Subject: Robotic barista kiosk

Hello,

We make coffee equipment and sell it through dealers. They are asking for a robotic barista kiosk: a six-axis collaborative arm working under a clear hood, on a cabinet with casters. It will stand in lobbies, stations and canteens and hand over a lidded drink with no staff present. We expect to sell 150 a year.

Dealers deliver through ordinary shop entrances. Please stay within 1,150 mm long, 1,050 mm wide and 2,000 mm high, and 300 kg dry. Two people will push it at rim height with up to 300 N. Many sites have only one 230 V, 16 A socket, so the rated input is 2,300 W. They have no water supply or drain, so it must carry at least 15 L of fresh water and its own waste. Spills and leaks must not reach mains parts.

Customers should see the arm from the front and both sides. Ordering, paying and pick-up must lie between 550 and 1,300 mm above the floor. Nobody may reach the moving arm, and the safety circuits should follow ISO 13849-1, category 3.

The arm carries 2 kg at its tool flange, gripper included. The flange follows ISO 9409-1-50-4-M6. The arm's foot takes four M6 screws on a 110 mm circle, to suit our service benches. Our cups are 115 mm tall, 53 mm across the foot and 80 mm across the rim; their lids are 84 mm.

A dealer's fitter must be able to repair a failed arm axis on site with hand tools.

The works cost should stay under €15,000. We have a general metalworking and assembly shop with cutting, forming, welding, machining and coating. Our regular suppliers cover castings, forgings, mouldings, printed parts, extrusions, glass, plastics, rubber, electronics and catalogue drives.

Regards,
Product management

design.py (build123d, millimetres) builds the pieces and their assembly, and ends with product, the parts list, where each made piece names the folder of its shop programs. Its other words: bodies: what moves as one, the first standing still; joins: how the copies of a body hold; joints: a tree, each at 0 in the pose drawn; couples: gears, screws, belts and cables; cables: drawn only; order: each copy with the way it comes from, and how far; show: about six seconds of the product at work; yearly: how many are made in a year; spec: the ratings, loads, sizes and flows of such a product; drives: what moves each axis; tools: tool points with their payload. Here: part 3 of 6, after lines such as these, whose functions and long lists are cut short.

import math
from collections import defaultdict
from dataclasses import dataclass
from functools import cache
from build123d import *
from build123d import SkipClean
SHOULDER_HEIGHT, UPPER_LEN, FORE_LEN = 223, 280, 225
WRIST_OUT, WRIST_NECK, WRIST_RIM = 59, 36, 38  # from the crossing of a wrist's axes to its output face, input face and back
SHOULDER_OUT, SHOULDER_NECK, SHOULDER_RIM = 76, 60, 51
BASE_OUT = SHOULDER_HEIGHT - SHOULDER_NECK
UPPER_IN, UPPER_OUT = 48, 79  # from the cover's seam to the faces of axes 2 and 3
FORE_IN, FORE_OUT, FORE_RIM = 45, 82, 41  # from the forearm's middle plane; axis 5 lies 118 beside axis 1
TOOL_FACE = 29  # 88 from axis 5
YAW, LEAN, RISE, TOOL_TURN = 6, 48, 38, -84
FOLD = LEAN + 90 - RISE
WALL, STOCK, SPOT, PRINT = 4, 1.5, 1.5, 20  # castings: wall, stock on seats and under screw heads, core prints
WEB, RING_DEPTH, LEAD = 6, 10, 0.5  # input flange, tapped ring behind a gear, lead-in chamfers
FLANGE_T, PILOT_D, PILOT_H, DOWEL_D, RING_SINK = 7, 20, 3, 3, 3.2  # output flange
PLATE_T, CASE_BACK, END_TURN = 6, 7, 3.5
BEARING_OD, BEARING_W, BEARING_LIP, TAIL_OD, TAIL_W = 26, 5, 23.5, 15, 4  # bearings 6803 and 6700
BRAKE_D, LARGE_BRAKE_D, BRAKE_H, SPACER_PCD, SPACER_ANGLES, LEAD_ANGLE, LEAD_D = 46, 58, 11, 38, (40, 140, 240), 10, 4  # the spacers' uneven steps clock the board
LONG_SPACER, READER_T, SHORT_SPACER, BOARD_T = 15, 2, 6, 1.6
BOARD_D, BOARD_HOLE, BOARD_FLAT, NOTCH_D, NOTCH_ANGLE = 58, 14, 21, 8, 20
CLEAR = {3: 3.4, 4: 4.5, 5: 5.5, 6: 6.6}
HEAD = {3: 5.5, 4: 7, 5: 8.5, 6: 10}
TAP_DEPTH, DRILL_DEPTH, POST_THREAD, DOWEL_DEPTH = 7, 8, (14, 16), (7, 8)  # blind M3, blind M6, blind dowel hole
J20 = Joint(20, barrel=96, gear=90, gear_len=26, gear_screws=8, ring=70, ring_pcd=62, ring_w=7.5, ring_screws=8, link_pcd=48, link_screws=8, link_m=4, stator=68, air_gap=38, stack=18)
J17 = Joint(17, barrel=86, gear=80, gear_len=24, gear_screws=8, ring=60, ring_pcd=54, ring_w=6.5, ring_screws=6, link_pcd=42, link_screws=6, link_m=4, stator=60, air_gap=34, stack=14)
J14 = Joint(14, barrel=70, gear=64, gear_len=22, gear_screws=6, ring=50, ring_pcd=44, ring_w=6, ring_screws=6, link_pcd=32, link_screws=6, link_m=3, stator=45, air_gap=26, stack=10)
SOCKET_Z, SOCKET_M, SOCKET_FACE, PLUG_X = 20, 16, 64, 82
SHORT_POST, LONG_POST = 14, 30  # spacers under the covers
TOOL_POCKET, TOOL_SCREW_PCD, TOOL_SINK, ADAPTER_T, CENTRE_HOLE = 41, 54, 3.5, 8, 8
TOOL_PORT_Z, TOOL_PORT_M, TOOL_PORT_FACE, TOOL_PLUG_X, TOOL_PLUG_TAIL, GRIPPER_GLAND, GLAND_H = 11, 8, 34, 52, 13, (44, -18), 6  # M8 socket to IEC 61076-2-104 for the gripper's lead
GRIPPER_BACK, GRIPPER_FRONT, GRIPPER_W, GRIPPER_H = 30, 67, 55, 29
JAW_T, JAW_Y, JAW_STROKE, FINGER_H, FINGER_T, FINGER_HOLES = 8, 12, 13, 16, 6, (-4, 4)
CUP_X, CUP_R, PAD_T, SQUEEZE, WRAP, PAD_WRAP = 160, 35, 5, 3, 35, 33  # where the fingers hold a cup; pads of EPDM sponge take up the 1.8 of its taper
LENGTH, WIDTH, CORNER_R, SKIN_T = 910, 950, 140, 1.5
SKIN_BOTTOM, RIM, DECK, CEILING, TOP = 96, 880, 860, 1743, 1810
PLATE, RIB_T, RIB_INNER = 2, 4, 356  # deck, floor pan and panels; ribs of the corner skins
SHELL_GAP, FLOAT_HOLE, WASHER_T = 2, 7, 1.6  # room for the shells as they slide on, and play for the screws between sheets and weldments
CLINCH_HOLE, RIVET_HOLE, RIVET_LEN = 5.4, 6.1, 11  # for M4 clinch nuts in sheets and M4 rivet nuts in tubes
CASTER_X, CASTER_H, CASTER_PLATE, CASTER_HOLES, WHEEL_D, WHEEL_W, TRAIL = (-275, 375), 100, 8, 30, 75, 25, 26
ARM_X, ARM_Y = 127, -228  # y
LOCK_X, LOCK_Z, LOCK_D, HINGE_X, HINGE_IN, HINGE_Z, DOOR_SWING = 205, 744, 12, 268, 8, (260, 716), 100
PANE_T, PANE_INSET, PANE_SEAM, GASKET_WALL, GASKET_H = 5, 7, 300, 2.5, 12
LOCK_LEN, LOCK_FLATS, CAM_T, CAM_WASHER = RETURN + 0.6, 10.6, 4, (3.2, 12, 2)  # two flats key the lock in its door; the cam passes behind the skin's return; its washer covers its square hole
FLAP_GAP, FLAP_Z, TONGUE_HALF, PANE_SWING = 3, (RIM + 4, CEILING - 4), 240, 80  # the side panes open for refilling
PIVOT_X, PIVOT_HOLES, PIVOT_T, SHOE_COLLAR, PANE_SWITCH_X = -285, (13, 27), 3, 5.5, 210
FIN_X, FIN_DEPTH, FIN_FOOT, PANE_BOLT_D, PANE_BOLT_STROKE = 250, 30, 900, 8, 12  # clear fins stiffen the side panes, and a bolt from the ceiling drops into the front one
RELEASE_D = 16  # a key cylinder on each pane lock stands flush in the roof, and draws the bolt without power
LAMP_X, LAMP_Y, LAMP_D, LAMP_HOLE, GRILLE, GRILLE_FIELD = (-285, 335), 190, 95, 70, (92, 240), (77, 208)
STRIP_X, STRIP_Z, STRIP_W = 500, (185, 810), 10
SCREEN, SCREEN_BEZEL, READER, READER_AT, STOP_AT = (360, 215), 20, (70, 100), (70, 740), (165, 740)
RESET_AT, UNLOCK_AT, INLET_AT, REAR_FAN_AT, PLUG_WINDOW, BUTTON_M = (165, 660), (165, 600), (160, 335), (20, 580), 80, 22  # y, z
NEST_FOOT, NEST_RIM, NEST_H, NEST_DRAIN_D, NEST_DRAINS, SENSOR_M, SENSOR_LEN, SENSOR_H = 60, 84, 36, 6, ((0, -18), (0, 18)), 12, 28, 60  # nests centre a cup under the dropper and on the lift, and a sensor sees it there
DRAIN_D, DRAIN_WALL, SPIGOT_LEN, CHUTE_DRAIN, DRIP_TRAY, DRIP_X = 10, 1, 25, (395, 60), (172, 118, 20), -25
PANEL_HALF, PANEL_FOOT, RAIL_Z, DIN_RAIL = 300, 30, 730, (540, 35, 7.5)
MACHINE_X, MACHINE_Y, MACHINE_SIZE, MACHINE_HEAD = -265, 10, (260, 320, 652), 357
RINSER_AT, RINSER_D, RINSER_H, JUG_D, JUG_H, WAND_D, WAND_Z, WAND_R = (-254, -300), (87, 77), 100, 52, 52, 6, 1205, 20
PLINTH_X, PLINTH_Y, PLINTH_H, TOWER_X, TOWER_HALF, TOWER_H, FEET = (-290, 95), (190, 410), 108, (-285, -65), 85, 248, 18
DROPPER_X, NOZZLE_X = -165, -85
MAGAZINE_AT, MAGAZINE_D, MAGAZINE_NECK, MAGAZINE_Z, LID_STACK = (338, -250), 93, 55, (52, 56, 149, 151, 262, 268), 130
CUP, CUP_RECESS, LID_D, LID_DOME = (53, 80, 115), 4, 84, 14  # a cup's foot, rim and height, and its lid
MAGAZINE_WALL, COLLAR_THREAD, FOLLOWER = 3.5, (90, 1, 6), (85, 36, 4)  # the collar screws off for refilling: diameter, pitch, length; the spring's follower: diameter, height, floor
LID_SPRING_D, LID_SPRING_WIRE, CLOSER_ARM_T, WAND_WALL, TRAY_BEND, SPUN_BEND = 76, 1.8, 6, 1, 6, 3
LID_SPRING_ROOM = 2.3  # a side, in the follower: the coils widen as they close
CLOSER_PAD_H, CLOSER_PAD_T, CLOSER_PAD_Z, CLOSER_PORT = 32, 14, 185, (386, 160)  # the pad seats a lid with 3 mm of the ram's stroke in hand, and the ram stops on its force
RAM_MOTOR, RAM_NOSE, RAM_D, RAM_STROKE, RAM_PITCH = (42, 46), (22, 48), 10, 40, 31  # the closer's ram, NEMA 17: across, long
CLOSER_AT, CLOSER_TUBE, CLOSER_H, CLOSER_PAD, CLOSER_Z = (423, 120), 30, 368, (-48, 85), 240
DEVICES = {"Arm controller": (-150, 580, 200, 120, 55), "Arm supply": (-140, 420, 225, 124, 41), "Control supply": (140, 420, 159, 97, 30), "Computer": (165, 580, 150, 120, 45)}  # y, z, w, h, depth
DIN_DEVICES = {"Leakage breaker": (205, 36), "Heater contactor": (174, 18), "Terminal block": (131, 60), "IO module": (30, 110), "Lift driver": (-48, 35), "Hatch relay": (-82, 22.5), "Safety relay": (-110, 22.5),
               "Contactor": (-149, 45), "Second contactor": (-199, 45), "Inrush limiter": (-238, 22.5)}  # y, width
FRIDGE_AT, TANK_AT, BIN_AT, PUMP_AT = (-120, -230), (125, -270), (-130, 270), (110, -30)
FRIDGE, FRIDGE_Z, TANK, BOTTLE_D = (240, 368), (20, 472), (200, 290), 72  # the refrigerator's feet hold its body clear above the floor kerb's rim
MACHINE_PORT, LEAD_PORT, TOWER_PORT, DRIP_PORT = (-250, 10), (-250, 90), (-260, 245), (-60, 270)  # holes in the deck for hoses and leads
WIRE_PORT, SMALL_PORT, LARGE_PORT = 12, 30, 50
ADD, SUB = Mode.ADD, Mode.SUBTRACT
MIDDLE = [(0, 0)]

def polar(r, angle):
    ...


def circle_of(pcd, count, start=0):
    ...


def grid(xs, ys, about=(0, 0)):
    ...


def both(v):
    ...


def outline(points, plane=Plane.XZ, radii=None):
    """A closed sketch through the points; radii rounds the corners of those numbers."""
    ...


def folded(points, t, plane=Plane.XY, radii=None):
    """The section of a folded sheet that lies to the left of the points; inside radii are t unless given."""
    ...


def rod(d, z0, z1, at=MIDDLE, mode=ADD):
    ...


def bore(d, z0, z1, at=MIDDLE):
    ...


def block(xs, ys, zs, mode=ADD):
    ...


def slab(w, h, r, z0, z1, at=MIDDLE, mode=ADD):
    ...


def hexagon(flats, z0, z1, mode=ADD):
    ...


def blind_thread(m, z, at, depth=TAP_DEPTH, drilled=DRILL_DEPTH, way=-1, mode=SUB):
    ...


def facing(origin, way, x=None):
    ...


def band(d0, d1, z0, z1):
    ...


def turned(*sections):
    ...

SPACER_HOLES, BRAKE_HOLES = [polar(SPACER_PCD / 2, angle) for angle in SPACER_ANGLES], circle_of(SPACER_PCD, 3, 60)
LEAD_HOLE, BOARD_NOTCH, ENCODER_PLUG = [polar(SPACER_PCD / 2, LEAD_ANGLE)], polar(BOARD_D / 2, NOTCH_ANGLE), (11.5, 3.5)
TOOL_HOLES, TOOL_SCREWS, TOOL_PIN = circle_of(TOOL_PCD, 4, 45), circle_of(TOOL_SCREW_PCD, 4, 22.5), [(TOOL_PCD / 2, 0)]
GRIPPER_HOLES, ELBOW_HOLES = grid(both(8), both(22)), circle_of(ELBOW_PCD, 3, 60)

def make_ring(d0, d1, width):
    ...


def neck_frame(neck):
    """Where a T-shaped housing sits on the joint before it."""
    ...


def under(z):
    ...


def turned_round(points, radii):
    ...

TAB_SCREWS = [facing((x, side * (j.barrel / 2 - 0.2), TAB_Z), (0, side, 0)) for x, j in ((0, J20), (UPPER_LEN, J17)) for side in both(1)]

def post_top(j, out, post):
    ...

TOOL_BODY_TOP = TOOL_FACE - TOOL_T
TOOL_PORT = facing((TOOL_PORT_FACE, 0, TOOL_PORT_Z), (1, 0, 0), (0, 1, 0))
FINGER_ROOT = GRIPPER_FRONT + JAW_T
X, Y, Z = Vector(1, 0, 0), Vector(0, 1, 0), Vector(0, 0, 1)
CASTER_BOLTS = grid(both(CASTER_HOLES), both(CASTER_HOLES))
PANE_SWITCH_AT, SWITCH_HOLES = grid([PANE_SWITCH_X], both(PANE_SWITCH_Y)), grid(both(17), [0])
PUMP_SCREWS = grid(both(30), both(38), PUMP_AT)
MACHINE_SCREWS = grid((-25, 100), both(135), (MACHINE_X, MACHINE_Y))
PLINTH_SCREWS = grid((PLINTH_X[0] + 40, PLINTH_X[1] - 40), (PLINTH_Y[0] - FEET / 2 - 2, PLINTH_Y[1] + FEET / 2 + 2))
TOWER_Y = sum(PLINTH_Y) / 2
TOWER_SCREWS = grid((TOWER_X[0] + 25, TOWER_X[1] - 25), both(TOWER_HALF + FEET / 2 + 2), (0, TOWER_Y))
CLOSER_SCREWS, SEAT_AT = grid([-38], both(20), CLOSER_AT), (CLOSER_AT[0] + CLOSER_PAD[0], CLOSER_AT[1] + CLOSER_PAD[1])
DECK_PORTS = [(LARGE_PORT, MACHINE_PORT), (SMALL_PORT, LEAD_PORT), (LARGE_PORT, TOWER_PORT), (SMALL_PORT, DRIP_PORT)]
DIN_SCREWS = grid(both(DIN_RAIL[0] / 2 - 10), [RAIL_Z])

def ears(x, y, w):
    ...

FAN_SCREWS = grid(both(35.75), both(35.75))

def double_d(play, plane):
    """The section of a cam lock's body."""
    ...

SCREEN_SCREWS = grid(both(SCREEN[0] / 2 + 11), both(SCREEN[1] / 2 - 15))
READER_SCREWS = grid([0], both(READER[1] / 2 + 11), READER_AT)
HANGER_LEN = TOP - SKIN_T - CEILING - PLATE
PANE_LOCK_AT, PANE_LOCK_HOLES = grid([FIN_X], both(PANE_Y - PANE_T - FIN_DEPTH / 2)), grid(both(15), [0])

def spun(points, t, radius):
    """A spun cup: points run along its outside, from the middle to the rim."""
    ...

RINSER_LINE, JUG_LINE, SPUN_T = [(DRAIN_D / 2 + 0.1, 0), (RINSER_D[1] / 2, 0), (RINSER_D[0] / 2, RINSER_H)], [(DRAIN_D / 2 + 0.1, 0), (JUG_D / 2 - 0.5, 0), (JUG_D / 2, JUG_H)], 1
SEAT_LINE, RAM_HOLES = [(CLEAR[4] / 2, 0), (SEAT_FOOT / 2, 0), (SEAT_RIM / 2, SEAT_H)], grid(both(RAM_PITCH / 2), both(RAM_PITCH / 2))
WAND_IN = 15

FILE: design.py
@cache
def make_plinth():
    (x0, x1), (y0, y1), bend = PLINTH_X, PLINTH_Y, 2 * SKIN_T + 1
    with BuildPart() as part:
        extrude(folded([(y0 - FEET, 0), (y0 + SKIN_T, 0), (y0 + SKIN_T, PLINTH_H - SKIN_T), (y1 - SKIN_T, PLINTH_H - SKIN_T), (y1 - SKIN_T, 0), (y1 + FEET, 0)], SKIN_T, Plane.YZ.offset(x0)), x1 - x0 - bend)
        extrude(folded([(x1, 2), (x1, PLINTH_H), (x1 - bend, PLINTH_H)], SKIN_T, Plane.XZ.offset(-TOWER_Y)), (y1 - y0) / 2 - bend - 1, both=True)
        bore(CLEAR[4], 0, SKIN_T, PLINTH_SCREWS)
        bore(CLINCH_HOLE, PLINTH_H - SKIN_T, PLINTH_H, [*TOWER_SCREWS, (DROPPER_X, TOWER_Y)])
        bore(SMALL_PORT, PLINTH_H - SKIN_T, PLINTH_H, [TOWER_PORT])
        slab(DRIP_TRAY[0] + 2, DRIP_TRAY[1] + 2, 6, PLINTH_H - SKIN_T, PLINTH_H, [(DRIP_X, TOWER_Y)], SUB)
    return part.part


DROPPER_PORT = (TOWER_PORT[0] - 7, TOWER_PORT[1] - TOWER_Y)
DROPPER_SCREWS, NOZZLE_SCREWS = grid([DROPPER_X], both(66)), grid([NOZZLE_X], both(40))


@cache
def make_tower_side():
    inner, top = TOWER_HALF - SKIN_T, TOWER_H - 2 * SKIN_T
    with BuildPart() as part:
        extrude(folded([(inner - 10, top), (inner, top), (inner, 0), (TOWER_HALF + FEET, 0)], SKIN_T, Plane.YZ), (TOWER_X[1] - TOWER_X[0]) / 2, both=True)
        bore(CLEAR[4], 0, SKIN_T, [(x - sum(TOWER_X) / 2, y - TOWER_Y) for x, y in TOWER_SCREWS if y > TOWER_Y])
        with Locations(facing((0, inner, SENSOR_H), Y)):  # for the cup sensor
            bore(SENSOR_M + 0.2, 0, SKIN_T)
    return part.part


@cache
def make_tower_top():
    with BuildPart() as part:
        slab(TOWER_X[1] - TOWER_X[0], 2 * TOWER_HALF, 3, -SKIN_T, 0, [(sum(TOWER_X) / 2, 0)])
        bore(96, -SKIN_T, 0, [(DROPPER_X, 0)])
        bore(WIRE_PORT, -SKIN_T, 0, [DROPPER_PORT])
        bore(CLEAR[4], -SKIN_T, 0, DROPPER_SCREWS + NOZZLE_SCREWS)
    return part.part


MAGAZINE_BORE = MAGAZINE_D - 2 * MAGAZINE_WALL
SOCKET_R, SPIGOT_H, THREAD_MOUTH, COLLAR_BORE = 44.5, 8, 2, MAGAZINE_BORE + 0.4  # the spigots lie in counterbores, so that lids and follower rise in one flush bore
SPIGOT_R, SOCKET_H = SOCKET_R - 0.05, SPIGOT_H + 0.2


def magazine_foot_section():
    neck, flange, guide = *MAGAZINE_Z[:2], LID_SPRING_D / 2 - LID_SPRING_WIRE - 0.1
    return [(0, 0), (MAGAZINE_NECK / 2, 0, LEAD), (MAGAZINE_NECK / 2, neck), (MAGAZINE_D / 2, neck, LEAD), (MAGAZINE_D / 2, flange), (SPIGOT_R, flange), (SPIGOT_R, flange + SPIGOT_H, LEAD), (guide, flange + SPIGOT_H), (guide, flange + 2 * SPIGOT_H, 1), (0, flange + 2 * SPIGOT_H)]


@cache
def make_magazine_foot():
    with BuildPart() as part:
        revolve(outline(magazine_foot_section()), Axis.Z)
        blind_thread(6, 0, MIDDLE, *POST_THREAD, 1)
    return part.part


def magazine_tube_section():
    low, high, r = *MAGAZINE_Z[1:3], MAGAZINE_BORE / 2
    return [(r, low + SOCKET_H, LEAD), (SOCKET_R, low + SOCKET_H), (SOCKET_R, low), (MAGAZINE_D / 2, low), (MAGAZINE_D / 2, high), (SOCKET_R, high), (SOCKET_R, high - SOCKET_H), (r, high - SOCKET_H, LEAD)]


@cache
def make_magazine_tube():
    return turned(magazine_tube_section())

def magazine_sleeve_section():
    low, high, mouth = *MAGAZINE_Z[3:5], COLLAR_THREAD[0] / 2 + 0.1
    return [(MAGAZINE_BORE / 2, low + SOCKET_H, LEAD), (SOCKET_R, low + SOCKET_H), (SOCKET_R, low), (MAGAZINE_D / 2, low), (MAGAZINE_D / 2, high), (mouth, high), (mouth, high - THREAD_MOUTH), (SOCKET_R, high - THREAD_MOUTH),
            (SOCKET_R, SLEEVE_STEP), (MAGAZINE_BORE / 2, SLEEVE_STEP, LEAD)]


SLEEVE_THREAD, COLLAR_TIP = MAGAZINE_Z[4] - THREAD_MOUTH - COLLAR_THREAD[2] - 2, MAGAZINE_Z[4] - THREAD_MOUTH - COLLAR_THREAD[2]
SLEEVE_STEP = SLEEVE_THREAD - 2
COLLAR_NOSE = SLEEVE_STEP + 0.3


@cache
def make_magazine_sleeve():
    with BuildPart() as part:
        revolve(outline(magazine_sleeve_section()), Axis.Z)
        bore(COLLAR_THREAD[0], MAGAZINE_Z[4], SLEEVE_THREAD)
    return part.part


def magazine_coupling_section():
    low, high, r = *MAGAZINE_Z[2:4], MAGAZINE_BORE / 2
    return [(r, low - SPIGOT_H, LEAD), (SPIGOT_R, low - SPIGOT_H, LEAD), (SPIGOT_R, low), (MAGAZINE_D / 2 - 0.3, low), (MAGAZINE_D / 2 - 0.3, high), (SPIGOT_R, high), (SPIGOT_R, high + SPIGOT_H, LEAD), (r, high + SPIGOT_H, LEAD)]


@cache
def make_magazine_coupling():
    return turned(magazine_coupling_section())


def magazine_collar_section():
    low, high, r, thread = *MAGAZINE_Z[4:6], COLLAR_BORE / 2, COLLAR_THREAD[0] / 2
    nose = thread - 0.7  # a plain nose bridges the thread's run-out
    return [(r, COLLAR_NOSE, LEAD), (nose, COLLAR_NOSE), (nose, COLLAR_TIP - 0.7), (thread, COLLAR_TIP), (thread, low), (MAGAZINE_D / 2, low), (MAGAZINE_D / 2, high, 3),
            (LID_D / 2 - 1, high, 2), (LID_D / 2 - 1, low + 2), (r, low + 2)]  # the lip holds the top lid, whose rim bends past it when it is pulled


@cache
def make_magazine_collar():
    return turned(magazine_collar_section())


LID_SPRING_LEN = MAGAZINE_Z[4] + 2 - LID_STACK - FOLLOWER[2] - MAGAZINE_Z[1] - SPIGOT_H


def lid_follower_section():
    r, high, floor, recess = FOLLOWER[0] / 2, *FOLLOWER[1:], LID_SPRING_D / 2 + LID_SPRING_ROOM
    return [(0, floor), (r, floor, 2), (r, floor - high, 1), (recess, floor - high), (recess, 0), (0, 0)]


@cache
def make_lid_follower():
    return turned(lid_follower_section())


@cache
def make_lid_spring():
    return turned(band(LID_SPRING_D - 2 * LID_SPRING_WIRE, LID_SPRING_D, 0, LID_SPRING_LEN))


@cache
def make_lid_stack():
    return turned([(0, 0), (LID_D / 2, 0), (LID_D / 2, LID_STACK), (CUP_R, LID_STACK), (CUP_R, LID_STACK + LID_DOME, 1.5), (0, LID_STACK + LID_DOME)])  # the fingers take the top lid by its dome


@cache
def make_closer_column():
    with BuildPart() as part:
        slab(CLOSER_TUBE, CLOSER_TUBE, 4, RIB_T, CLOSER_H - RIB_T)
        slab(CLOSER_TUBE - 4, CLOSER_TUBE - 4, 2, 0, CLOSER_H, mode=SUB)
    return part.part


@cache
def make_closer_foot():
    with BuildPart() as part:
        slab(64, 60, 4, 0, RIB_T, [(-16, 0)])
        bore(CLEAR[4], 0, RIB_T, [(x - CLOSER_AT[0], y - CLOSER_AT[1]) for x, y in CLOSER_SCREWS])
    return part.part


@cache
def make_closer_cap():
    with BuildPart() as part:
        slab(CLOSER_TUBE, CLOSER_TUBE, 4, CLOSER_H - RIB_T, CLOSER_H)
    return part.part


@cache
def make_closer_arm():
    x, y, edge, half = *CLOSER_PAD, CLOSER_TUBE / 2, RAM_MOTOR[0] / 2 + 3
    with BuildPart() as part:  # it carries the ram over the cup's seat; NEMA 17 face
        extrude(outline([(-edge, edge), (edge, edge), (x + half, y + half), (x - half, y + half), (x - half, y - half)], Plane.XY, {2: 6, 3: 6, 4: 6}), CLOSER_ARM_T)
        bore(RAM_NOSE[0] + 0.5, 0, CLOSER_ARM_T, [CLOSER_PAD])
        bore(CLEAR[3], 0, CLOSER_ARM_T, [(x + u, y + v) for u, v in RAM_HOLES])
    return part.part


@cache
def make_closer_seat():
    return spun(SEAT_LINE, SPUN_T, SPUN_BEND)


@cache
def make_closer_actuator():
    with BuildPart() as part:
        slab(RAM_MOTOR[0], RAM_MOTOR[0], 4, 0, RAM_MOTOR[1])
        rod(RAM_NOSE[0], -RAM_NOSE[1], 0)
        bore(RAM_D + 0.06, -RAM_NOSE[1], 20)
        bore(3, 0, 6, RAM_HOLES)
    return part.part


@cache
def make_closer_ram():
    with BuildPart() as part:
        rod(RAM_D, 0, CLOSER_Z + CLOSER_ARM_T - CLOSER_PAD_Z + 20)
        rod(6, 2 - CLOSER_PAD_T, 0)
    return part.part


def closer_pad_section():
    return [(0, 0), (44, 0, 1), (44, -CLOSER_PAD_H, LEAD), (39, -CLOSER_PAD_H, 1), (39, -CLOSER_PAD_T), (0, -CLOSER_PAD_T)]


@cache
def make_closer_pad():
    with BuildPart() as part:
        revolve(outline(closer_pad_section()), Axis.Z)
        bore(6, 0, -CLOSER_PAD_T)
    return part.part


# ---------------------------------------------------------------- bought units of the kiosk
@cache
def make_coffee_machine():
    depth, width, high = MACHINE_SIZE
    front = depth / 2
    with BuildPart() as part:
        slab(depth - 6, width - 10, 8, 0, MACHINE_HEAD + 1)
        slab(depth, width, 16, MACHINE_HEAD, high - 70)
        slab(70, width, 16, high - 71, high, [(front - 35, 0)])
        slab(150, width - 20, 10, high - 71, high - 62, [(-15, 0)])  # the hopper's neck
        slab(160, width - 6, 24, high - 62, high + 14, [(-18, 0)])  # bean hopper
        slab(78, width - 2, 6, 125, MACHINE_HEAD + 1, [(front - 38, 0)])  # grounds drawers
        block((front - 110, depth), both(75), (100, MACHINE_HEAD), SUB)  # the cup's niche
        slab(70, 60, 12, MACHINE_HEAD - 30, MACHINE_HEAD + 55, [(front - 18, 0)])  # outlet
        block((front - 1, front + 4), both(95), (high - 220, high - 50))  # screen
        slab(4, 130, 1.9, 97, 100, grid(range(35, 120, 12), [0]), SUB)  # drip grid
        for side in both(1):
            skin = (side * (width / 2 - 3), side * width)
            block((-front, front - 65), skin, (high - 82, high - 62), SUB)  # band under the hopper
            block((-front, 0), skin, (MACHINE_HEAD, MACHINE_HEAD + 103), SUB)  # recessed side panel
            block((front - 10, front - 8), skin, (MACHINE_HEAD, high), SUB)  # seam of the front
            block((-front, front - 77), (side * (width / 2 - 6), side * width), (99, 101), SUB)  # seam of the base
        for d, (x, y) in DECK_PORTS[:2]:  # room for the deck's bushes
            with Locations((x - MACHINE_X, y - MACHINE_Y)):
                add(make_ring(d - 4, d + 4, 4), mode=SUB)
        bore(6, 0, 14, [(x - MACHINE_X, y - MACHINE_Y) for x, y in MACHINE_SCREWS])
        with Locations(facing((RINSER_AT[0] - MACHINE_X, -width / 2, WAND_Z - DECK), Y)):
            rod(16, 0, 10)
            bore(WAND_D - 0.02, 0, WAND_IN)
    return part.part


@cache
def make_cup_dropper():
    with BuildPart() as part:
        slab(124, 150, 20, 0, 50)
        rod(100, 50, 290)
        bore(CUP[1] + 4, 0, 287)
        bore(4, 0, 10, [(x - DROPPER_X, y) for x, y in DROPPER_SCREWS])
    return part.part


@cache
def make_paper_cup():
    foot, rim, high = CUP[0] / 2, CUP[1] / 2, CUP[2]
    return turned([(0, CUP_RECESS), (foot - 0.5, CUP_RECESS), (foot - 0.8, 0), (foot, 0), (rim - 1, high - 3), (rim, high - 3), (rim, high), (rim - 1.5, high), (foot - 0.2, CUP_RECESS + 0.5), (0, CUP_RECESS + 0.5)])


@cache
def make_cup_sensor():
    with BuildPart() as part:
        rod(SENSOR_M, -SENSOR_LEN, 0)
        hexagon(17, 0, 4)
        bore(9, 3.5, 4)
    return part.part


@cache
def make_drip_tray():
    (length, width, deep), spigot = DRIP_TRAY, [(DRIP_PORT[0] - DRIP_X, DRIP_PORT[1] - TOWER_Y)]
    with BuildPart() as part:
        slab(length + 12, width + 12, 8, 0, 1)
        slab(length, width, 6, -deep, 0)
        slab(length - 2, width - 2, 5, 1 - deep, 0, mode=SUB)
        slab(6, width - 10, 2.9, 0, 1, grid(range(-75, 76, 15), [0]), SUB)
        rod(DRAIN_D, -deep, -deep - SPIGOT_LEN, spigot)
        bore(DRAIN_D - 2 * DRAIN_WALL, 1 - deep, -deep - SPIGOT_LEN, spigot)
    return part.part


@cache
def make_syrup_nozzles():
    with BuildPart() as part:
        slab(30, 144, 4, -22, 0)
        rod(6, -36, -22, grid([0], (-14, 0, 14)))
        bore(4, 0, -10, [(x - NOZZLE_X, y) for x, y in NOZZLE_SCREWS])
    return part.part


@cache
def make_caster_top():
    with BuildPart() as part:
        slab(80, 80, 8, -3, 0)
        rod(54, -7, -3)
        rod(12, -14, -7)
        rod(20, -16, -14)
        bore(CLEAR[6], 0, -3, CASTER_BOLTS)
    return part.part


AXLE = facing((TRAIL, 0, WHEEL_D / 2 - CASTER_H), Y)


@cache
def make_caster_fork():
    low, half = WHEEL_D / 2 - CASTER_H, WHEEL_W / 2
    with BuildPart() as part:  # the brake and its pedal are left off
        rod(54, -13.9, -7.05)
        for side in both(1):
            leg = [(-12, -13), (22, -13), (TRAIL + 10, low - 9), (TRAIL - 9, low - 9)]
            extrude(outline(leg, Plane.XZ.offset(side * (half + 2)), {2: 8, 3: 8}), 1.5, both=True)
        bore(12.1, 0, -15)
        with Locations(AXLE):
            rod(8, *both(half + 3))
            for side in both(1):
                rod(12, side * (half + 3), side * (half + 6))
    return part.part


@cache
def make_caster_wheel():
    r, half = WHEEL_D / 2, WHEEL_W / 2
    return turned_round([(4.03, -half), (10, -half), (12, 3 - half), (r - 13, 3 - half), (r - 11, -half), (r, -half), (r, half), (r - 11, half), (r - 13, half - 3), (12, half - 3), (10, half), (4.03, half)], {5: 7, 6: 7})


@cache
def make_hinge_leaf():
    with BuildPart() as part:  # on the corner skin; the pin is the z axis and the skin lies toward -y
        block((-32, -6), (SKIN_T - HINGE_IN, SKIN_T - HINGE_IN + 3), both(22))
        for side in both(1):
            block((-12, 0), (SKIN_T - HINGE_IN, 4), (side * 12.2, side * 22))
            rod(10, side * 12.2, side * 22)
        rod(5, *both(22))
    return part.part


@cache
def make_hinge_neck():
    inner, arm = SKIN_T - HINGE_IN, DOOR_SWING - 15
    with BuildPart() as part:  # a goose neck that swings the door clear of the skin
        revolve(outline(band(56, 62, *both(12))), Axis.Z, arm + 3)
        with Locations(Rot(0, 0, arm)):
            block((0, 30), both(2), both(12))
        rod(10, *both(12))
        block((28, 31), (inner, 1), both(12))
        block((28, 60), (inner, inner + 3), both(12))
        bore(5.06, *both(12))
    return part.part


@cache
def make_lock_body():
    with BuildPart() as part:  # z points into the cabinet
        revolve(outline([(0, -1.5), (7.5, -1.5, 0.8), (7.5, 0), (0, 0)]), Axis.Z)
        extrude(double_d(0, Plane.XY), LOCK_LEN - 0.2)
        bore(8, -1.5, LOCK_LEN)
    return part.part


@cache
def make_lock_barrel():
    with BuildPart() as part:
        rod(7.9, -1.5, LOCK_LEN)
        block(both(2.75), both(2.75), (LOCK_LEN, LOCK_LEN + CAM_T - 0.2))  # a square that turns the cam
        block(both(0.8), both(2.8), (-2, 8), SUB)
        bore(3, LOCK_LEN - 5, LOCK_LEN + CAM_T)
    return part.part


@cache
def make_lock_cam():
    with BuildPart() as part:
        slab(70, 20, 9.9, LOCK_LEN, LOCK_LEN + CAM_T, [(25, 0)])
        block(both(2.78), both(2.78), (LOCK_LEN, LOCK_LEN + CAM_T), SUB)
    return part.part


@cache
def make_panel_nut(m):
    with BuildPart() as part:
        hexagon(m + 5, 0, 4)
        bore(m, 0, 4)
    return part.part


@cache
def make_stop_button():
    with BuildPart() as part:
        revolve(outline([(0, -40), (BUTTON_M / 2, -40), (BUTTON_M / 2, 0), (15, 0), (15, 8), (9, 8), (9, 14), (20, 14), (20, 24), (0, 27)], radii={8: 4}), Axis.Z)
    return part.part


@cache
def make_reset_switch():
    with BuildPart() as part:
        revolve(outline([(0, -36), (BUTTON_M / 2, -36), (BUTTON_M / 2, 0), (14.5, 0), (14.5, 6, 1), (11, 6), (11, 8, 1), (0, 8)]), Axis.Z)
        block(both(1), both(4), (0, 8), SUB)
    return part.part


@cache
def make_isolator():
    with BuildPart() as part:
        rod(BUTTON_M, -36, 0)
        slab(48, 48, 4, 0, 6)
        slab(10, 36, 4, 6, 22)
    return part.part


@cache
def make_mains_inlet():
    with BuildPart() as part:
        rod(BUTTON_M, -36, 0)
        hexagon(28, 0, 4)
        rod(24, 4, 14)
        bore(19, 2, 14)
    return part.part


def bezel_unit(opening, rim, depth, holes):
    with BuildPart() as part:
        slab(opening[0] + 2 * rim[0], opening[1] + 2 * rim[1], 6, 0, 2.5)
        slab(opening[0] - 2, opening[1] - 2, 3, -depth, 0)
        slab(opening[0] - 14, opening[1] - 20, 1, 2, 2.5, mode=SUB)
        bore(CLEAR[4], 0, 2.5, holes)
    return part.part


@cache
def make_touch_screen():
    return bezel_unit(SCREEN, (SCREEN_BEZEL, 10), 14, SCREEN_SCREWS)


@cache
def make_payment_reader():
    return bezel_unit(READER, (8, 20), 40, [(x - READER_AT[0], y - READER_AT[1]) for x, y in READER_SCREWS])


@cache
def make_light_strip():
    with BuildPart() as part:
        slab(STRIP_W, STRIP_Z[1] - STRIP_Z[0], 4.9, 0, 2)
    return part.part


@cache
def make_downlight():
    r = LAMP_HOLE / 2
    return turned([(0, -2), (r - 2, -2), (r, -4), (LAMP_D / 2, -2), (LAMP_D / 2, 0), (r - 0.2, 0), (r - 0.2, PLATE), (r + 0.5, PLATE + 0.5), (r - 2, 10), (r - 4, 32), (0, 32)])


@cache
def make_fan():
    with BuildPart() as part:
        slab(80, 80, 4, 0, 25)
        bore(76, 0, 25)
        rod(32, 0, 22)
        block(both(39), both(2), (0, 3))
        bore(CLEAR[4], 0, 25, FAN_SCREWS)
    return part.part


@cache
def make_hanger():
    with BuildPart() as part:
        hexagon(8, 0, HANGER_LEN)
        bore(4, 0, 12)
        bore(4, HANGER_LEN - 12, HANGER_LEN)
    return part.part


def device(w, h, depth):
    """A case on two ears, with cooling slots."""
    with BuildPart() as part:
        slab(w, h, 3, 0, depth)
        slab(w + 30, 24, 3, 0, 2)
        slab(3, h / 2, 1.4, depth - 1, depth, grid(range(-40, 41, 10), [0]), SUB)
        bore(CLEAR[4], 0, 2, ears(0, 0, w))
    return part.part


@cache
def make_device(name):
    return device(*DEVICES[name][2:])


@cache
def make_bush(hole):
    r = hole / 2
    return turned([(r - 1.5, 1.5, 0.5), (r + 2.5, 1.5), (r + 2.5, 0), (r - 0.05, 0), (r - 0.05, -PLATE), (r + 0.4, -PLATE), (r - 0.5, -PLATE - 3), (r - 1.5, -PLATE - 3)])


@cache
def make_earth_stud():
    with BuildPart() as part:
        rod(4, 0, 12)
        rod(16, 0, 2)
        hexagon(7, 2, 5.2)
    return part.part


@cache
def make_din_rail():
    length, width, high = DIN_RAIL
    with BuildPart() as part:  # EN 60715, 35 x 7.5
        extrude(folded([(-width / 2, high - 1), (-13.5, high - 1), (-13.5, 0), (13.5, 0), (13.5, high - 1), (width / 2, high - 1)], 1, Plane.YZ), length / 2, both=True)
        bore(CLEAR[4], 0, 1, [(x, 0) for x, _ in DIN_SCREWS])
    return part.part


@cache
def make_din_device(name):
    half, high = DIN_DEVICES[name][1] / 2, DIN_RAIL[2]
    with BuildPart() as part:
        block(both(half), both(42), (high - 4, 52))
        block(both(half), both(22), (52, 72))
        block(both(half), both(DIN_RAIL[1] / 2), (high - 1, high), SUB)
        block(both(half), both(DIN_RAIL[1] / 2 - 0.8), (0, high), SUB)
    return part.part


@cache
def make_syrup_pump():
    with BuildPart() as part:
        slab(70, 20, 4, 0, 2)
        rod(40, 0, 60)
        slab(42, 46, 10, 60, 82)
        bore(CLEAR[4], 0, 2, ears(0, 0, 42))
    return part.part


@cache
def make_water_filter():
    with BuildPart() as part:
        slab(112, 30, 4, 0, 2)
        slab(70, 40, 6, 0, 85)
        with Locations(facing((0, -20, 50), -Y)):
            rod(85, 0, 250)
        bore(CLEAR[4], 0, 2, ears(0, 0, 80))
    return part.part


@cache
def make_water_pump():
    with BuildPart() as part:
        slab(76, 92, 6, 0, 4)
        block(both(20), both(25), (4, 20))
        with Locations(facing((0, 0, 42), X)):
            rod(54, -70, 30)
            rod(64, 30, 70)
        bore(CLEAR[4], 0, 4, [(x - PUMP_AT[0], y - PUMP_AT[1]) for x, y in PUMP_SCREWS])
    return part.part


@cache
def make_refrigerator():
    width, front = FRIDGE[0], -FRIDGE[1] / 2
    with BuildPart() as part:
        rod(24, 0, FRIDGE_Z[0], grid(both(95), both(150)))
        slab(*FRIDGE, 8, *FRIDGE_Z)
        block(both(width), (front, front + 38), (52, 55), SUB)  # the door opens above the rack
        block((85, 105), (front - 12, front + 3), (262, 412))
    return part.part


def canister(high, mouth):
    w, depth = TANK
    with BuildPart() as part:
        slab(w, depth, 25, 4, high)
        slab(w - 30, depth - 130, 12, 0, 4, [(0, 0)])
        slab(w - 5, depth - 5, 22, 7, high - 2.5, mode=SUB)
        rod(60, high - 2, high + 25, [(0, 0)])
        bore(55, high - 3, high + 22)
        bore(mouth, high, high + 25)
    return part.part


@cache
def make_water_tank():
    return canister(400, 24)


@cache
def make_waste_tank():
    return canister(300, 48)


@cache
def make_syrup_bottle():
    r = BOTTLE_D / 2
    return turned([(0, 0), (r, 0, 4), (r, 190), (14, 240), (14, 280), (5, 280), (5, 277), (12.5, 277), (12.5, 239), (r - 1.5, 189), (r - 1.5, 5), (0, 5)])


@cache
def make_door_switch():
    with BuildPart() as part:
        slab(50, 20, 3, -16, 0)
    return part.part


@cache
def make_pane_switch():
    with BuildPart() as part:  # its lead leaves through the spigot
        slab(50, 20, 3, 0, 16)
        rod(WIRE_PORT - 1, -6, 0)
        bore(4, 0, 10, SWITCH_HOLES)
    return part.part


@cache
def make_pane_lock():
    with BuildPart() as part:
        slab(44, 24, 3, 0, 45)
        rod(RELEASE_D, 45, HANGER_LEN + SKIN_T)
        block(both(4), both(1), (HANGER_LEN - 8, HANGER_LEN + SKIN_T), SUB)
        bore(PANE_BOLT_D + 0.1, 0, 20)
        bore(PANE_BOLT_D + 4.2, 20, 23 + PANE_BOLT_STROKE)
        bore(4, 0, 10, PANE_LOCK_HOLES)
    return part.part


@cache
def make_pane_bolt():
    r, tip = PANE_BOLT_D / 2, FLAP_Z[1] + 2 - PANE_BOLT_STROKE - CEILING - PLATE
    return turned([(0, tip), (r, tip, 1.5), (r, 20), (r + 2, 20), (r + 2, 23), (0, 23)])


@cache
def make_pane_pivot():
    with BuildPart() as part:
        slab(20, 39, 4, 0, PIVOT_T, [(0, 13.5)])
        rod(12, 0, FLAP_Z[0] - DECK - SHOE_COLLAR - 0.05)
        bore(5.06, 0, FLAP_Z[0] - DECK)
        bore(CLEAR[4], 0, PIVOT_T, grid([0], PIVOT_HOLES))
    return part.part


@cache
def make_pane_shoe():
    with BuildPart() as part:  # clamps the pane's edge with two set screws, which are left off
        block((-6, 24), both(PANE_T / 2 + 2), (-2, 12))
        block((-6, 24), both(PANE_T / 2), (0, 12), SUB)
        rod(9, -SHOE_COLLAR, -2)
        rod(5, -20, -2)
    return part.part


@cache
def make_door_magnet():
    with BuildPart() as part:
        block(both(20), (0, 4), (-16, -4))
    return part.part


# ---------------------------------------------------------------- standard parts
@cache
def make_screw(standard, m, length):
    head, key = {"ISO4762": HEAD[m], "ISO7380": 1.9 * m, "ISO10642": 2.24 * m}[standard] / 2, {3: 2.5, 4: 3, 5: 4, 6: 5}[m]
    top = {"ISO4762": [(m / 2, 0), (head, 0), (head, m, m / 10), (0, m)], "ISO7380": [(m / 2, 0), (head, 0), (head, m / 10), (0.4 * m, 0.55 * m), (0, 0.55 * m)], "ISO10642": [(m / 2, -0.62 * m), (head, 0), (0, 0)]}[standard]
    with BuildPart() as part:
        revolve(outline([(0, -length), (m / 2, -length, m / 10), *top]), Axis.Z)
        hexagon(key if standard == "ISO4762" else 0.65 * m, top[-1][1] - m / 2, top[-1][1], SUB)
    return part.part


@cache
def make_dowel(d, length):
    return turned([(0, 0), (d / 2, 0, 0.3), (d / 2, length, 0.3), (0, length)])


@cache
def make_clinch_nut():
    return turned([(2, -0.9), (2.7, -0.9), (2.7, 0), (3.95, 0), (3.95, 2), (2, 2)])


@cache
def make_rivet_nut():
    return turned([(2, -RIVET_LEN), (RIVET_HOLE / 2, -RIVET_LEN, 0.3), (RIVET_HOLE / 2, 0), (2.15, 0), (2.15, -3.5), (2, -3.5)])  # its flush head and the fold that setting raises are left off


@cache
def make_nut():
    with BuildPart() as part:
        hexagon(7, 0, 3.2)
        bore(4, 0, 3.2)
    return part.part


@cache
def make_insert():
    return turned(band(3, 4, -4, 0))


# ---------------------------------------------------------------- where every copy stands
PLACES, BODIES, JOINS, JOINTS, COUPLES, DRIVES, CABLES = defaultdict(list), {"frame": []}, [], [], [], [], []
FLIP, HALF_TURN = Rot(180, 0, 0), Rot(0, 0, 180)
SCREW_NAMES = {"ISO4762": "Cap screw", "ISO7380": "Button screw", "ISO10642": "Countersunk screw"}
SCREWS = {}


def xyz(v):
    return [round(c, 4) + 0 for c in Vector(v)]


def point(frame, p=(0, 0, 0)):
    return xyz((frame * Pos(*p)).position)


def way_of(frame, v=Z):
    return xyz(Vector(point(frame, tuple(v))) - frame.position)


def place(piece, at=Pos(), body="frame"):
    PLACES[piece].append(at)
    name = f"{piece}-{len(PLACES[piece])}"
    BODIES.setdefault(body, []).append(name)
    return name


def places(piece, frame, points, z=0, body="frame", turn=Pos()):
    return [place(piece, frame * Pos(x, y, z) * turn, body) for x, y in points]


def put(copies, way=Z, travel=150):
    return {"put": [copies] if isinstance(copies, str) else copies, "from": xyz(way), "travel": travel}


def group(name, steps, way, travel):
    return [{"group": name, "steps": steps}, put("@" + name, way, travel)]


def by_way(path, *steps):
    return [{"put": step["put"], "path": path} for step in steps]


def join(how, first, *others):
    JOINS.extend([first, other, how] for other in others)
    return first


def screws(standard, m, length, frame, points, z=0, body="frame", turn=Pos(), travel=None, locked=True):
    piece = f"{SCREW_NAMES[standard]} M{m}x{length}" + ", thread lock" * locked
    SCREWS[piece] = (standard, m, length)
    return put(places(piece, frame, points, z, body, turn), way_of(frame * turn), travel or length + 5)


def cap_screws(*how, **more):
    return screws("ISO4762", *how, **more)


def button_screws(*how, **more):
    return screws("ISO7380", *how, **more)


def washed_screws(length, frame, points, z=0, travel=20):
    return [put(places("Washer", frame, points, z), way_of(frame), travel), button_screws(4, length, frame, points, z + WASHER_T, travel=travel)]


def clinch_nuts(sheet, frame, points, z=0, turn=Pos(), stainless=False):
    nuts = places("Hardened clinch nut" if stainless else "Clinch nut", frame, points, z, turn=turn)
    join("press", sheet, *nuts)
    return put(nuts, way_of(frame * turn), 10)


def rivet_nuts(tube, frame, points):
    nuts = places("Rivet nut", frame, points)
    join("crimp", tube, *nuts)
    return put(nuts, way_of(frame), 15)


def earth_stud(sheet, frame):
    return put(join("weld", place("Earth stud", frame), sheet), way_of(frame), 20)


def bush(sheet, hole, frame):
    return put(join("snap", place(f"Bush {hole}", frame), sheet), way_of(frame), 10)


def cup_sensor(frame, wall):
    return [put(place("Cup sensor", frame), way_of(frame), SENSOR_LEN + 5), put(place("Lock nut", frame * Pos(0, 0, -wall) * FLIP), way_of(frame, -Z), SENSOR_LEN)]


def cup_nest(frame, body="frame"):
    return [put(place("Cup nest", frame, body), Z, 50), button_screws(4, 8, frame, MIDDLE, SPUN_T, body, travel=50)]


def hinge(name, on, moves, frame, **more):
    JOINTS.append({"name": name, "type": "hinge", "on": on, "moves": moves, "at": point(frame), "axis": way_of(frame), **more})


def run(body, frame, corners, d):
    """A cable's points along straight runs, with bends of three diameters and a little."""
    corners, r = [Vector(c) for c in corners], 3.02 * d
    ways = [(b - a).normalized() for a, b in zip(corners, corners[1:])]
    stops = [(corners[0], ways[0])]
    for corner, a, b in zip(corners[1:], ways, ways[1:]):
        back = r * math.tan(math.radians(a.get_angle(b) / 2))
        stops += [(corner - a * back, a), (corner + b * back, b)]
    if (corners[-1] - stops[-1][0]).length > 0.5:
        stops.append((corners[-1], ways[-1]))
    return [[body, point(frame, tuple(p)), way_of(frame, w)] for p, w in stops]


def cable(d, finish, *runs):
    CABLES.append({"d": d, "finish": finish, "through": [stop for body, frame, corners in runs for stop in run(body, frame, corners, d)]})


# The arm's chain: each link carries the drive of the next axis
ARM = Pos(ARM_X, ARM_Y, DECK)
AXIS_1 = ARM * Pos(0, 0, BASE_OUT) * HALF_TURN
OUT_1 = AXIS_1 * Rot(0, 0, YAW + 90)
AT_SHOULDER = OUT_1 * neck_frame(SHOULDER_NECK).inverse()
AXIS_2 = AT_SHOULDER * Pos(0, 0, SHOULDER_OUT)
OUT_2 = AXIS_2 * Rot(0, 0, LEAN)
AT_UPPER = OUT_2 * under(UPPER_IN).inverse()
AXIS_3 = AT_UPPER * Pos(UPPER_LEN, 0, UPPER_OUT)
OUT_3 = AXIS_3 * Rot(0, 0, FOLD)
AT_FORE = OUT_3 * under(FORE_IN).inverse()
AXIS_4 = AT_FORE * Pos(FORE_LEN, 0, FORE_OUT)
OUT_4 = AXIS_4 * Rot(0, 0, -RISE)
AT_WRIST_1 = OUT_4 * neck_frame(WRIST_NECK).inverse()
AXIS_5 = AT_WRIST_1 * Pos(0, 0, WRIST_OUT)
OUT_5 = AXIS_5 * Rot(0, 0, 90)
AT_WRIST_2 = OUT_5 * neck_frame(WRIST_NECK).inverse()
AXIS_6 = AT_WRIST_2 * Pos(0, 0, WRIST_OUT)
OUT_6 = AXIS_6 * Rot(0, 0, TOOL_TURN)
AT_ADAPTER = OUT_6 * Pos(0, 0, TOOL_FACE)
AT_GRIPPER = AT_ADAPTER * Pos(0, 0, ADAPTER_T + GRIPPER_H / 2)
RATINGS, SPEED, RATIO = {20: (40, 82), 17: (24, 54), 14: (8, 28)}, 135, 101  # N m, degrees a second; the rigid ring is the output
IN_PLUG, CAN_IN, OUT_PLUGS, CAN_OUT, MOTOR_PLUG, BRAKE_PLUG = (-16.6, 0), (-19.8, -10.8), grid(both(5.2), [8.2]), (-8.5, -9.9), (18, -0.2), (16.8, 19.8)  # the mouths of the sockets, all on the board's open side
# Two twisted power pairs and the CAN pair lie loose in each tube, and a full turn takes up 1 mm of them. Each has a plug of its own that passes the tube.
HARNESS = [(2.8, "red plastic", (1.7, 1.5), IN_PLUG[0], 1.5), (2.8, "red plastic", (1.7, -1.5), IN_PLUG[0], -1.5), (1.8, "grey plastic", (-2.2, -1.2), *CAN_IN)]  # diameter, finish, place in the tube, end


def plug_level(j):
    return j.board - BOARD_T - 3

def drive(name, j, frame, out, link, on, moves, swing, post=None):
    """One joint and its steps. Motor, brake, gear and encoders make a cartridge, which is run on the bench, and goes into its link and out again by the gear's screws."""
    rotor, up, down, n, brake = f"{name} rotor", way_of(frame), way_of(frame, -Z), j.size, "Large brake" if j is J20 else "Brake"
    fixed = lambda piece, z=0, turn=Pos(): place(piece, frame * Pos(0, 0, z) * turn, on)
    fast = lambda piece, z=0: place(piece, frame * Pos(0, 0, z), rotor)
    slow = lambda piece, z=0: place(piece, out * Pos(0, 0, z), moves)
    case, shaft, stator, magnets = fixed(f"Motor case {n}"), fast(f"Motor shaft {n}"), fixed(f"Stator {n}"), fast(f"Magnet ring {n}")
    rear, front = [[fixed("Motor bearing outer ring", z), fast("Motor bearing inner ring", z)] for z in (j.floor - BEARING_W, j.brim - PLATE_T)]
    plate, brake = fixed(f"Bearing plate {n}"), [fixed(brake, j.back), fast(f"{brake} disc", j.back)]
    gear = [fixed(f"Flexspline {n}"), fixed(f"Outer race {n}"), fast(f"Wave generator {n}"), slow(f"Circular spline {n}"), slow(f"Inner race {n}")]
    flange, tube, dowel = slow(f"Output flange {n}"), slow(f"Cable tube {n}"), place("Flange dowel", out * Pos(*j.dowel[0], -5), moves)
    tail = [fast("Tail bearing outer ring", j.tail + 0.5), slow("Tail bearing inner ring", j.tail + 0.5)]
    rings, seam = [fast("Motor encoder ring", j.tail), slow("Output encoder ring", j.tail + 0.5)], fixed(f"Seam ring {n}")
    sleeve = place("Lead sleeve", frame * Pos(*LEAD_HOLE[0], j.back), on)
    join("glue", case, stator, sleeve, rear[0])  # the bearings are bonded while the spring preloads them
    join("glue", plate, front[0], case)
    join("glue", shaft, magnets, gear[2], tail[0], rings[0])
    join("glue", tube, flange, rings[1])
    join("press", shaft, rear[1], front[1], brake[1])
    join("press", flange, dowel)
    join("press", gear[1], seam)  # stretched on
    cartridge = [
        put(case), put(sleeve, down, 10), put(fixed("Wave spring", j.floor - BEARING_W - 1), up, 50), put(rear, up, 50), put(stator, up, 50),
        *group(f"{name} rotor", [put(shaft), put(magnets, down, 60)], up, 70), put(front, up, 40), put(plate, up, 40), put(brake, down, 25),
        cap_screws(3, 16, frame, BRAKE_HOLES, j.back - BRAKE_H, on, FLIP), put(places("Spacer 15", frame, SPACER_HOLES, j.back, on, FLIP), down, 25), put(gear, up, 45),
        *group(f"{name} output", [put(flange), put(tube, down, 20), put(dowel, up, 15)], up, 100), cap_screws(3, 16, out, j.ring_holes, -RING_SINK, moves, travel=30),
        put(tail, down, 30), put(rings[1], down, 30), put(rings[0], down, 30), put(fixed("Encoder reader", j.reader), down, 30), put(places("Spacer 6", frame, SPACER_HOLES, j.reader - READER_T, on, FLIP), down, 15)]
    steps = group(f"{name} cartridge", cartridge, up, 120) + [cap_screws(3, 25, frame, j.gear_holes, j.race_top, on, travel=45), put(seam, up, 25), put(fixed("Drive board", j.board, FLIP), down, 80)]
    top = j.board - BOARD_T
    steps += [put(places(f"Spacer {post}", frame, SPACER_HOLES, top, on, FLIP), down, 60) if post else cap_screws(3, 6, frame, SPACER_HOLES, top, on, FLIP, 80)]
    hinge(name, on, moves, frame, range=swing)
    hinge(rotor, on, rotor, frame * Pos(0, 0, j.floor))
    COUPLES.append({"follows": rotor, "drive": name, "ratio": RATIO, "between": [gear[2], gear[3]], "unit": True})
    DRIVES.append({"joint": name, "by": [stator, magnets], "rated": RATINGS[n][0], "peak": RATINGS[n][1], "speed": SPEED, "brake": True})
    level, brake_end = plug_level(j), j.back - BRAKE_H
    for k, start in zip((-1, 0, 1), circle_of(1.8, 3, 180)):
        start, notch, pin = (LEAD_HOLE[0][0] + start[0], LEAD_HOLE[0][1] + start[1]), polar(26.6, NOTCH_ANGLE - 3.3 * k), MOTOR_PLUG[0] + 4 * k
        cable(1.5, "orange plastic", (on, frame, [(*start, j.floor + 1), (*start, brake_end - 0.5), (*notch, j.board + 3), (*notch, level), (pin, MOTOR_PLUG[1] + 2.4, level), (pin, MOTOR_PLUG[1], level)]))
    for side in both(1):
        start, notch = polar(22, NOTCH_ANGLE + 2 + 1.5 * side), polar(28.6, NOTCH_ANGLE + 2 + 1.2 * side)
        cable(1, "red plastic", (on, frame, [(*start, brake_end), (*start, brake_end - 2), (*notch, j.board + 2), (*notch, level), (BRAKE_PLUG[0] + 3, BRAKE_PLUG[1] + 0.6 * side, level), (BRAKE_PLUG[0], BRAKE_PLUG[1] + 0.6 * side, level)]))
    return steps


def link_on(piece, at, body, j, out, travel=130):
    name = place(piece, at, body)
    return name, [put(name, way_of(out), 30), cap_screws(j.link_m, 12, out, j.link_holes, WEB, body, travel=travel)]


def covered(piece, at, body, seat, holes=SPACER_HOLES):
    return [put(place(piece, at, body), way_of(at, -Z), 130), button_screws(3, 6, at, holes, seat - 2, body, FLIP, 30)]


def harness(on, j, axis, body, frame, way):
    """From a drive board through that joint's tube; way gives each lead's corners in the next link."""
    level, inside, arch = plug_level(j), j.board + 12, plug_level(j) - 8
    starts = [[(x, y, level), (0.4 * x, -0.6, level), (0.4 * x, -0.6, inside)] for x, y in OUT_PLUGS] + [[(*CAN_OUT, level - 2), (*CAN_OUT, arch), (0, -2.6, arch), (0, -2.6, inside)]]
    for start, (d, finish, *rest) in zip(starts, HARNESS):
        cable(d, finish, (on, axis, start), (body, frame, way(d, *rest)))


def tee_way(j, out, neck, r):
    """Along the motor's case, r from its axis."""
    level = out + plug_level(j)
    return lambda d, at, end_x, end_y: [(-neck - 12, at[1], at[0]), (-r - d / 2, at[1], at[0]), (-r - d / 2, end_y, level), (end_x, end_y, level)]


def beam_way(j, start, out, length):
    level = out + plug_level(j)
    return lambda d, at, end_x, end_y: [(-at[0], at[1], start + 12), (-at[0], at[1], level), (length - 60, end_y, level), (length + end_x, end_y, level)]


def arm():
    """The ranges are the bare arm's; in the kiosk, software limits keep it off the deck and the hood."""
    turn, socket_at = [-360, 360], ARM * facing((SOCKET_FACE, 0, SOCKET_Z), X, Y)
    base = place("Arm base", ARM)
    steps = [put(base), put(place("Arm socket", socket_at), X, 20), *drive("base", J20, AXIS_1, OUT_1, base, "frame", "shoulder", turn)]
    link, fitting = link_on("Shoulder housing", AT_SHOULDER, "shoulder", J20, OUT_1)
    steps += fitting + drive("shoulder", J20, AXIS_2, OUT_2, link, "shoulder", "upper arm", [-180 - LEAN, 180 - LEAN], LONG_POST)
    steps += covered("Shoulder cover", AT_SHOULDER, "shoulder", post_top(J20, SHOULDER_OUT, LONG_POST))
    link, fitting = link_on("Upper arm", AT_UPPER, "upper arm", J20, OUT_2)
    steps += fitting + drive("elbow", J17, AXIS_3, OUT_3, link, "upper arm", "forearm", [-156 - FOLD, 156 - FOLD])
    cover, tabs = place("Upper arm cover", AT_UPPER, "upper arm"), [AT_UPPER * at for at in TAB_SCREWS]
    inserts = [put(join("press", place("Insert", at * Pos(0, 0, -WALL - 0.4), "upper arm"), cover), way_of(at), 15) for at in tabs]  # knurled and set hot
    steps += group("upper cover", [put(cover), *inserts], way_of(AT_UPPER, -Z), 40) + [screws("ISO10642", 3, 8, at, MIDDLE, 0, "upper arm") for at in tabs]
    link, fitting = link_on("Forearm", AT_FORE, "forearm", J17, OUT_3)
    steps += fitting + drive("wrist 1", J14, AXIS_4, OUT_4, link, "forearm", "wrist 1", turn, LONG_POST)
    steps += covered("Elbow cap", AT_FORE, "forearm", -FORE_RIM, ELBOW_HOLES) + covered("Forearm cap", AT_FORE * Pos(FORE_LEN, 0), "forearm", post_top(J14, FORE_OUT, LONG_POST))
    for at, before, axis, out, name, on, moves, cover in ((AT_WRIST_1, OUT_4, AXIS_5, OUT_5, "wrist 2", "wrist 1", "wrist 2", "Wrist cover A"), (AT_WRIST_2, OUT_5, AXIS_6, OUT_6, "wrist 3", "wrist 2", "flange", "Wrist cover B")):
        link, fitting = link_on("Wrist housing", at, on, J14, before, 90)
        steps += fitting + drive(name, J14, axis, out, link, on, moves, turn, SHORT_POST) + covered(cover, at, on, post_top(J14, WRIST_OUT, SHORT_POST))
    port = OUT_6 * TOOL_PORT
    tool_socket = place("Tool socket", port, "flange")
    steps += link_on("Tool body", OUT_6, "flange", J14, OUT_6, 30)[1] + [put(tool_socket, way_of(port), 15)]
    down, flange = way_of(OUT_6), place("Tool flange", OUT_6, "flange")
    converter = join("glue", place("Tool converter", OUT_6 * Pos(0, 0, TOOL_BODY_TOP - 7), "flange"), flange)
    steps += group("tool flange", [put(flange), put(converter, way_of(OUT_6, -Z), 20)], down, 25) + [cap_screws(3, 12, OUT_6, TOOL_SCREWS, TOOL_FACE - TOOL_SINK, "flange")]
    adapter = place("Gripper adapter", AT_ADAPTER, "flange")
    steps += [put(join("press", place("Tool dowel", AT_ADAPTER * Pos(*TOOL_PIN[0], -6), "flange"), flange), down, 20), put(adapter, down, 20)]
    steps += [screws("ISO10642", 6, 16, AT_ADAPTER, TOOL_HOLES, ADAPTER_T, "flange")]
    sides = {"left jaw": AT_GRIPPER, "right jaw": AT_GRIPPER * FLIP}
    gripper, jaws = place("Gripper", AT_GRIPPER, "flange"), [place("Jaw", at * Pos(GRIPPER_FRONT, JAW_Y), body) for body, at in sides.items()]
    steps += group("gripper", [put([gripper, jaws[0]]), put(jaws[1], way_of(AT_GRIPPER, -Y), 80)], down, 20) + [cap_screws(4, 30, AT_GRIPPER, GRIPPER_HOLES, GRIPPER_H / 2 - 5, "flange")]  # it comes with both jaws fitted
    for body, at in sides.items():
        finger = place("Finger", at, body)
        pad = join("glue", place("Finger pad", at * Pos(CUP_X, -SQUEEZE), body), finger)
        steps += group(body, [put(finger), put(pad, way_of(at, -Y), 15)], way_of(at, Y), 40) + [cap_screws(3, 12, at * facing((0, JAW_Y, 0), X, Z), grid(FINGER_HOLES, [0]), FINGER_ROOT + FINGER_T, body)]
        JOINTS.append({"name": body, "type": "slide", "on": "flange", "moves": body, "at": point(at, (GRIPPER_FRONT, JAW_Y, 0)), "axis": way_of(at, Y), "range": [0, JAW_STROKE]})
    steps += [put(join("press", place("Tool plug", port, "flange"), tool_socket), way_of(port), 50)]  # it latches in its socket
    COUPLES.append({"follows": "right jaw", "drive": "left jaw", "ratio": 1, "between": jaws[::-1], "unit": True})
    DRIVES.append({"joint": "left jaw", "by": [gripper, jaws[0]], "rated": 140, "peak": 140, "speed": 50, "brake": True})

    level = BASE_OUT + plug_level(J20)
    for d, finish, (u, v), end_x, end_y in HARNESS:
        cable(d, finish, ("frame", ARM, [(SOCKET_FACE - 7, -v, SOCKET_Z - u), (34, -v, SOCKET_Z - u), (34, -end_y, level), (-end_x, -end_y, level)]))
    harness("frame", J20, AXIS_1, "shoulder", AT_SHOULDER, tee_way(J20, SHOULDER_OUT, SHOULDER_NECK, 39))
    harness("shoulder", J20, AXIS_2, "upper arm", AT_UPPER, beam_way(J17, UPPER_IN, UPPER_OUT, UPPER_LEN))
    harness("upper arm", J17, AXIS_3, "forearm", AT_FORE, beam_way(J14, FORE_IN, FORE_OUT, FORE_LEN))
    harness("forearm", J14, AXIS_4, "wrist 1", AT_WRIST_1, tee_way(J14, WRIST_OUT, WRIST_NECK, 25.1))
    harness("wrist 1", J14, AXIS_5, "wrist 2", AT_WRIST_2, tee_way(J14, WRIST_OUT, WRIST_NECK, 25.1))
    harness("wrist 2", J14, AXIS_6, "flange", OUT_6, lambda d, at, *_: [(*at, -12), (*at, TOOL_BODY_TOP - 7)])
    z, (gland_x, gland_y) = TOOL_PORT_Z, GRIPPER_GLAND  # the socket's pigtail plugs into the tool port module, and the gripper's lead into the socket, each with a loop of slack
    cable(2, "black plastic", ("flange", OUT_6, [(TOOL_PORT_FACE - 8, 0, z), (11, 0, z), (11, 14, z), (-11, 14, z), (-11, -2, z), (-11, -9, TOOL_BODY_TOP - 7)]))
    cable(3.5, "black plastic", ("flange", OUT_6, [(TOOL_PLUG_X, TOOL_PLUG_TAIL, z), (TOOL_PLUG_X, 26, z), (80, 26, z), (80, gland_y, z), (gland_x, gland_y, z), (gland_x, gland_y, TOOL_FACE + ADAPTER_T - GLAND_H)]))
    return steps, socket_at
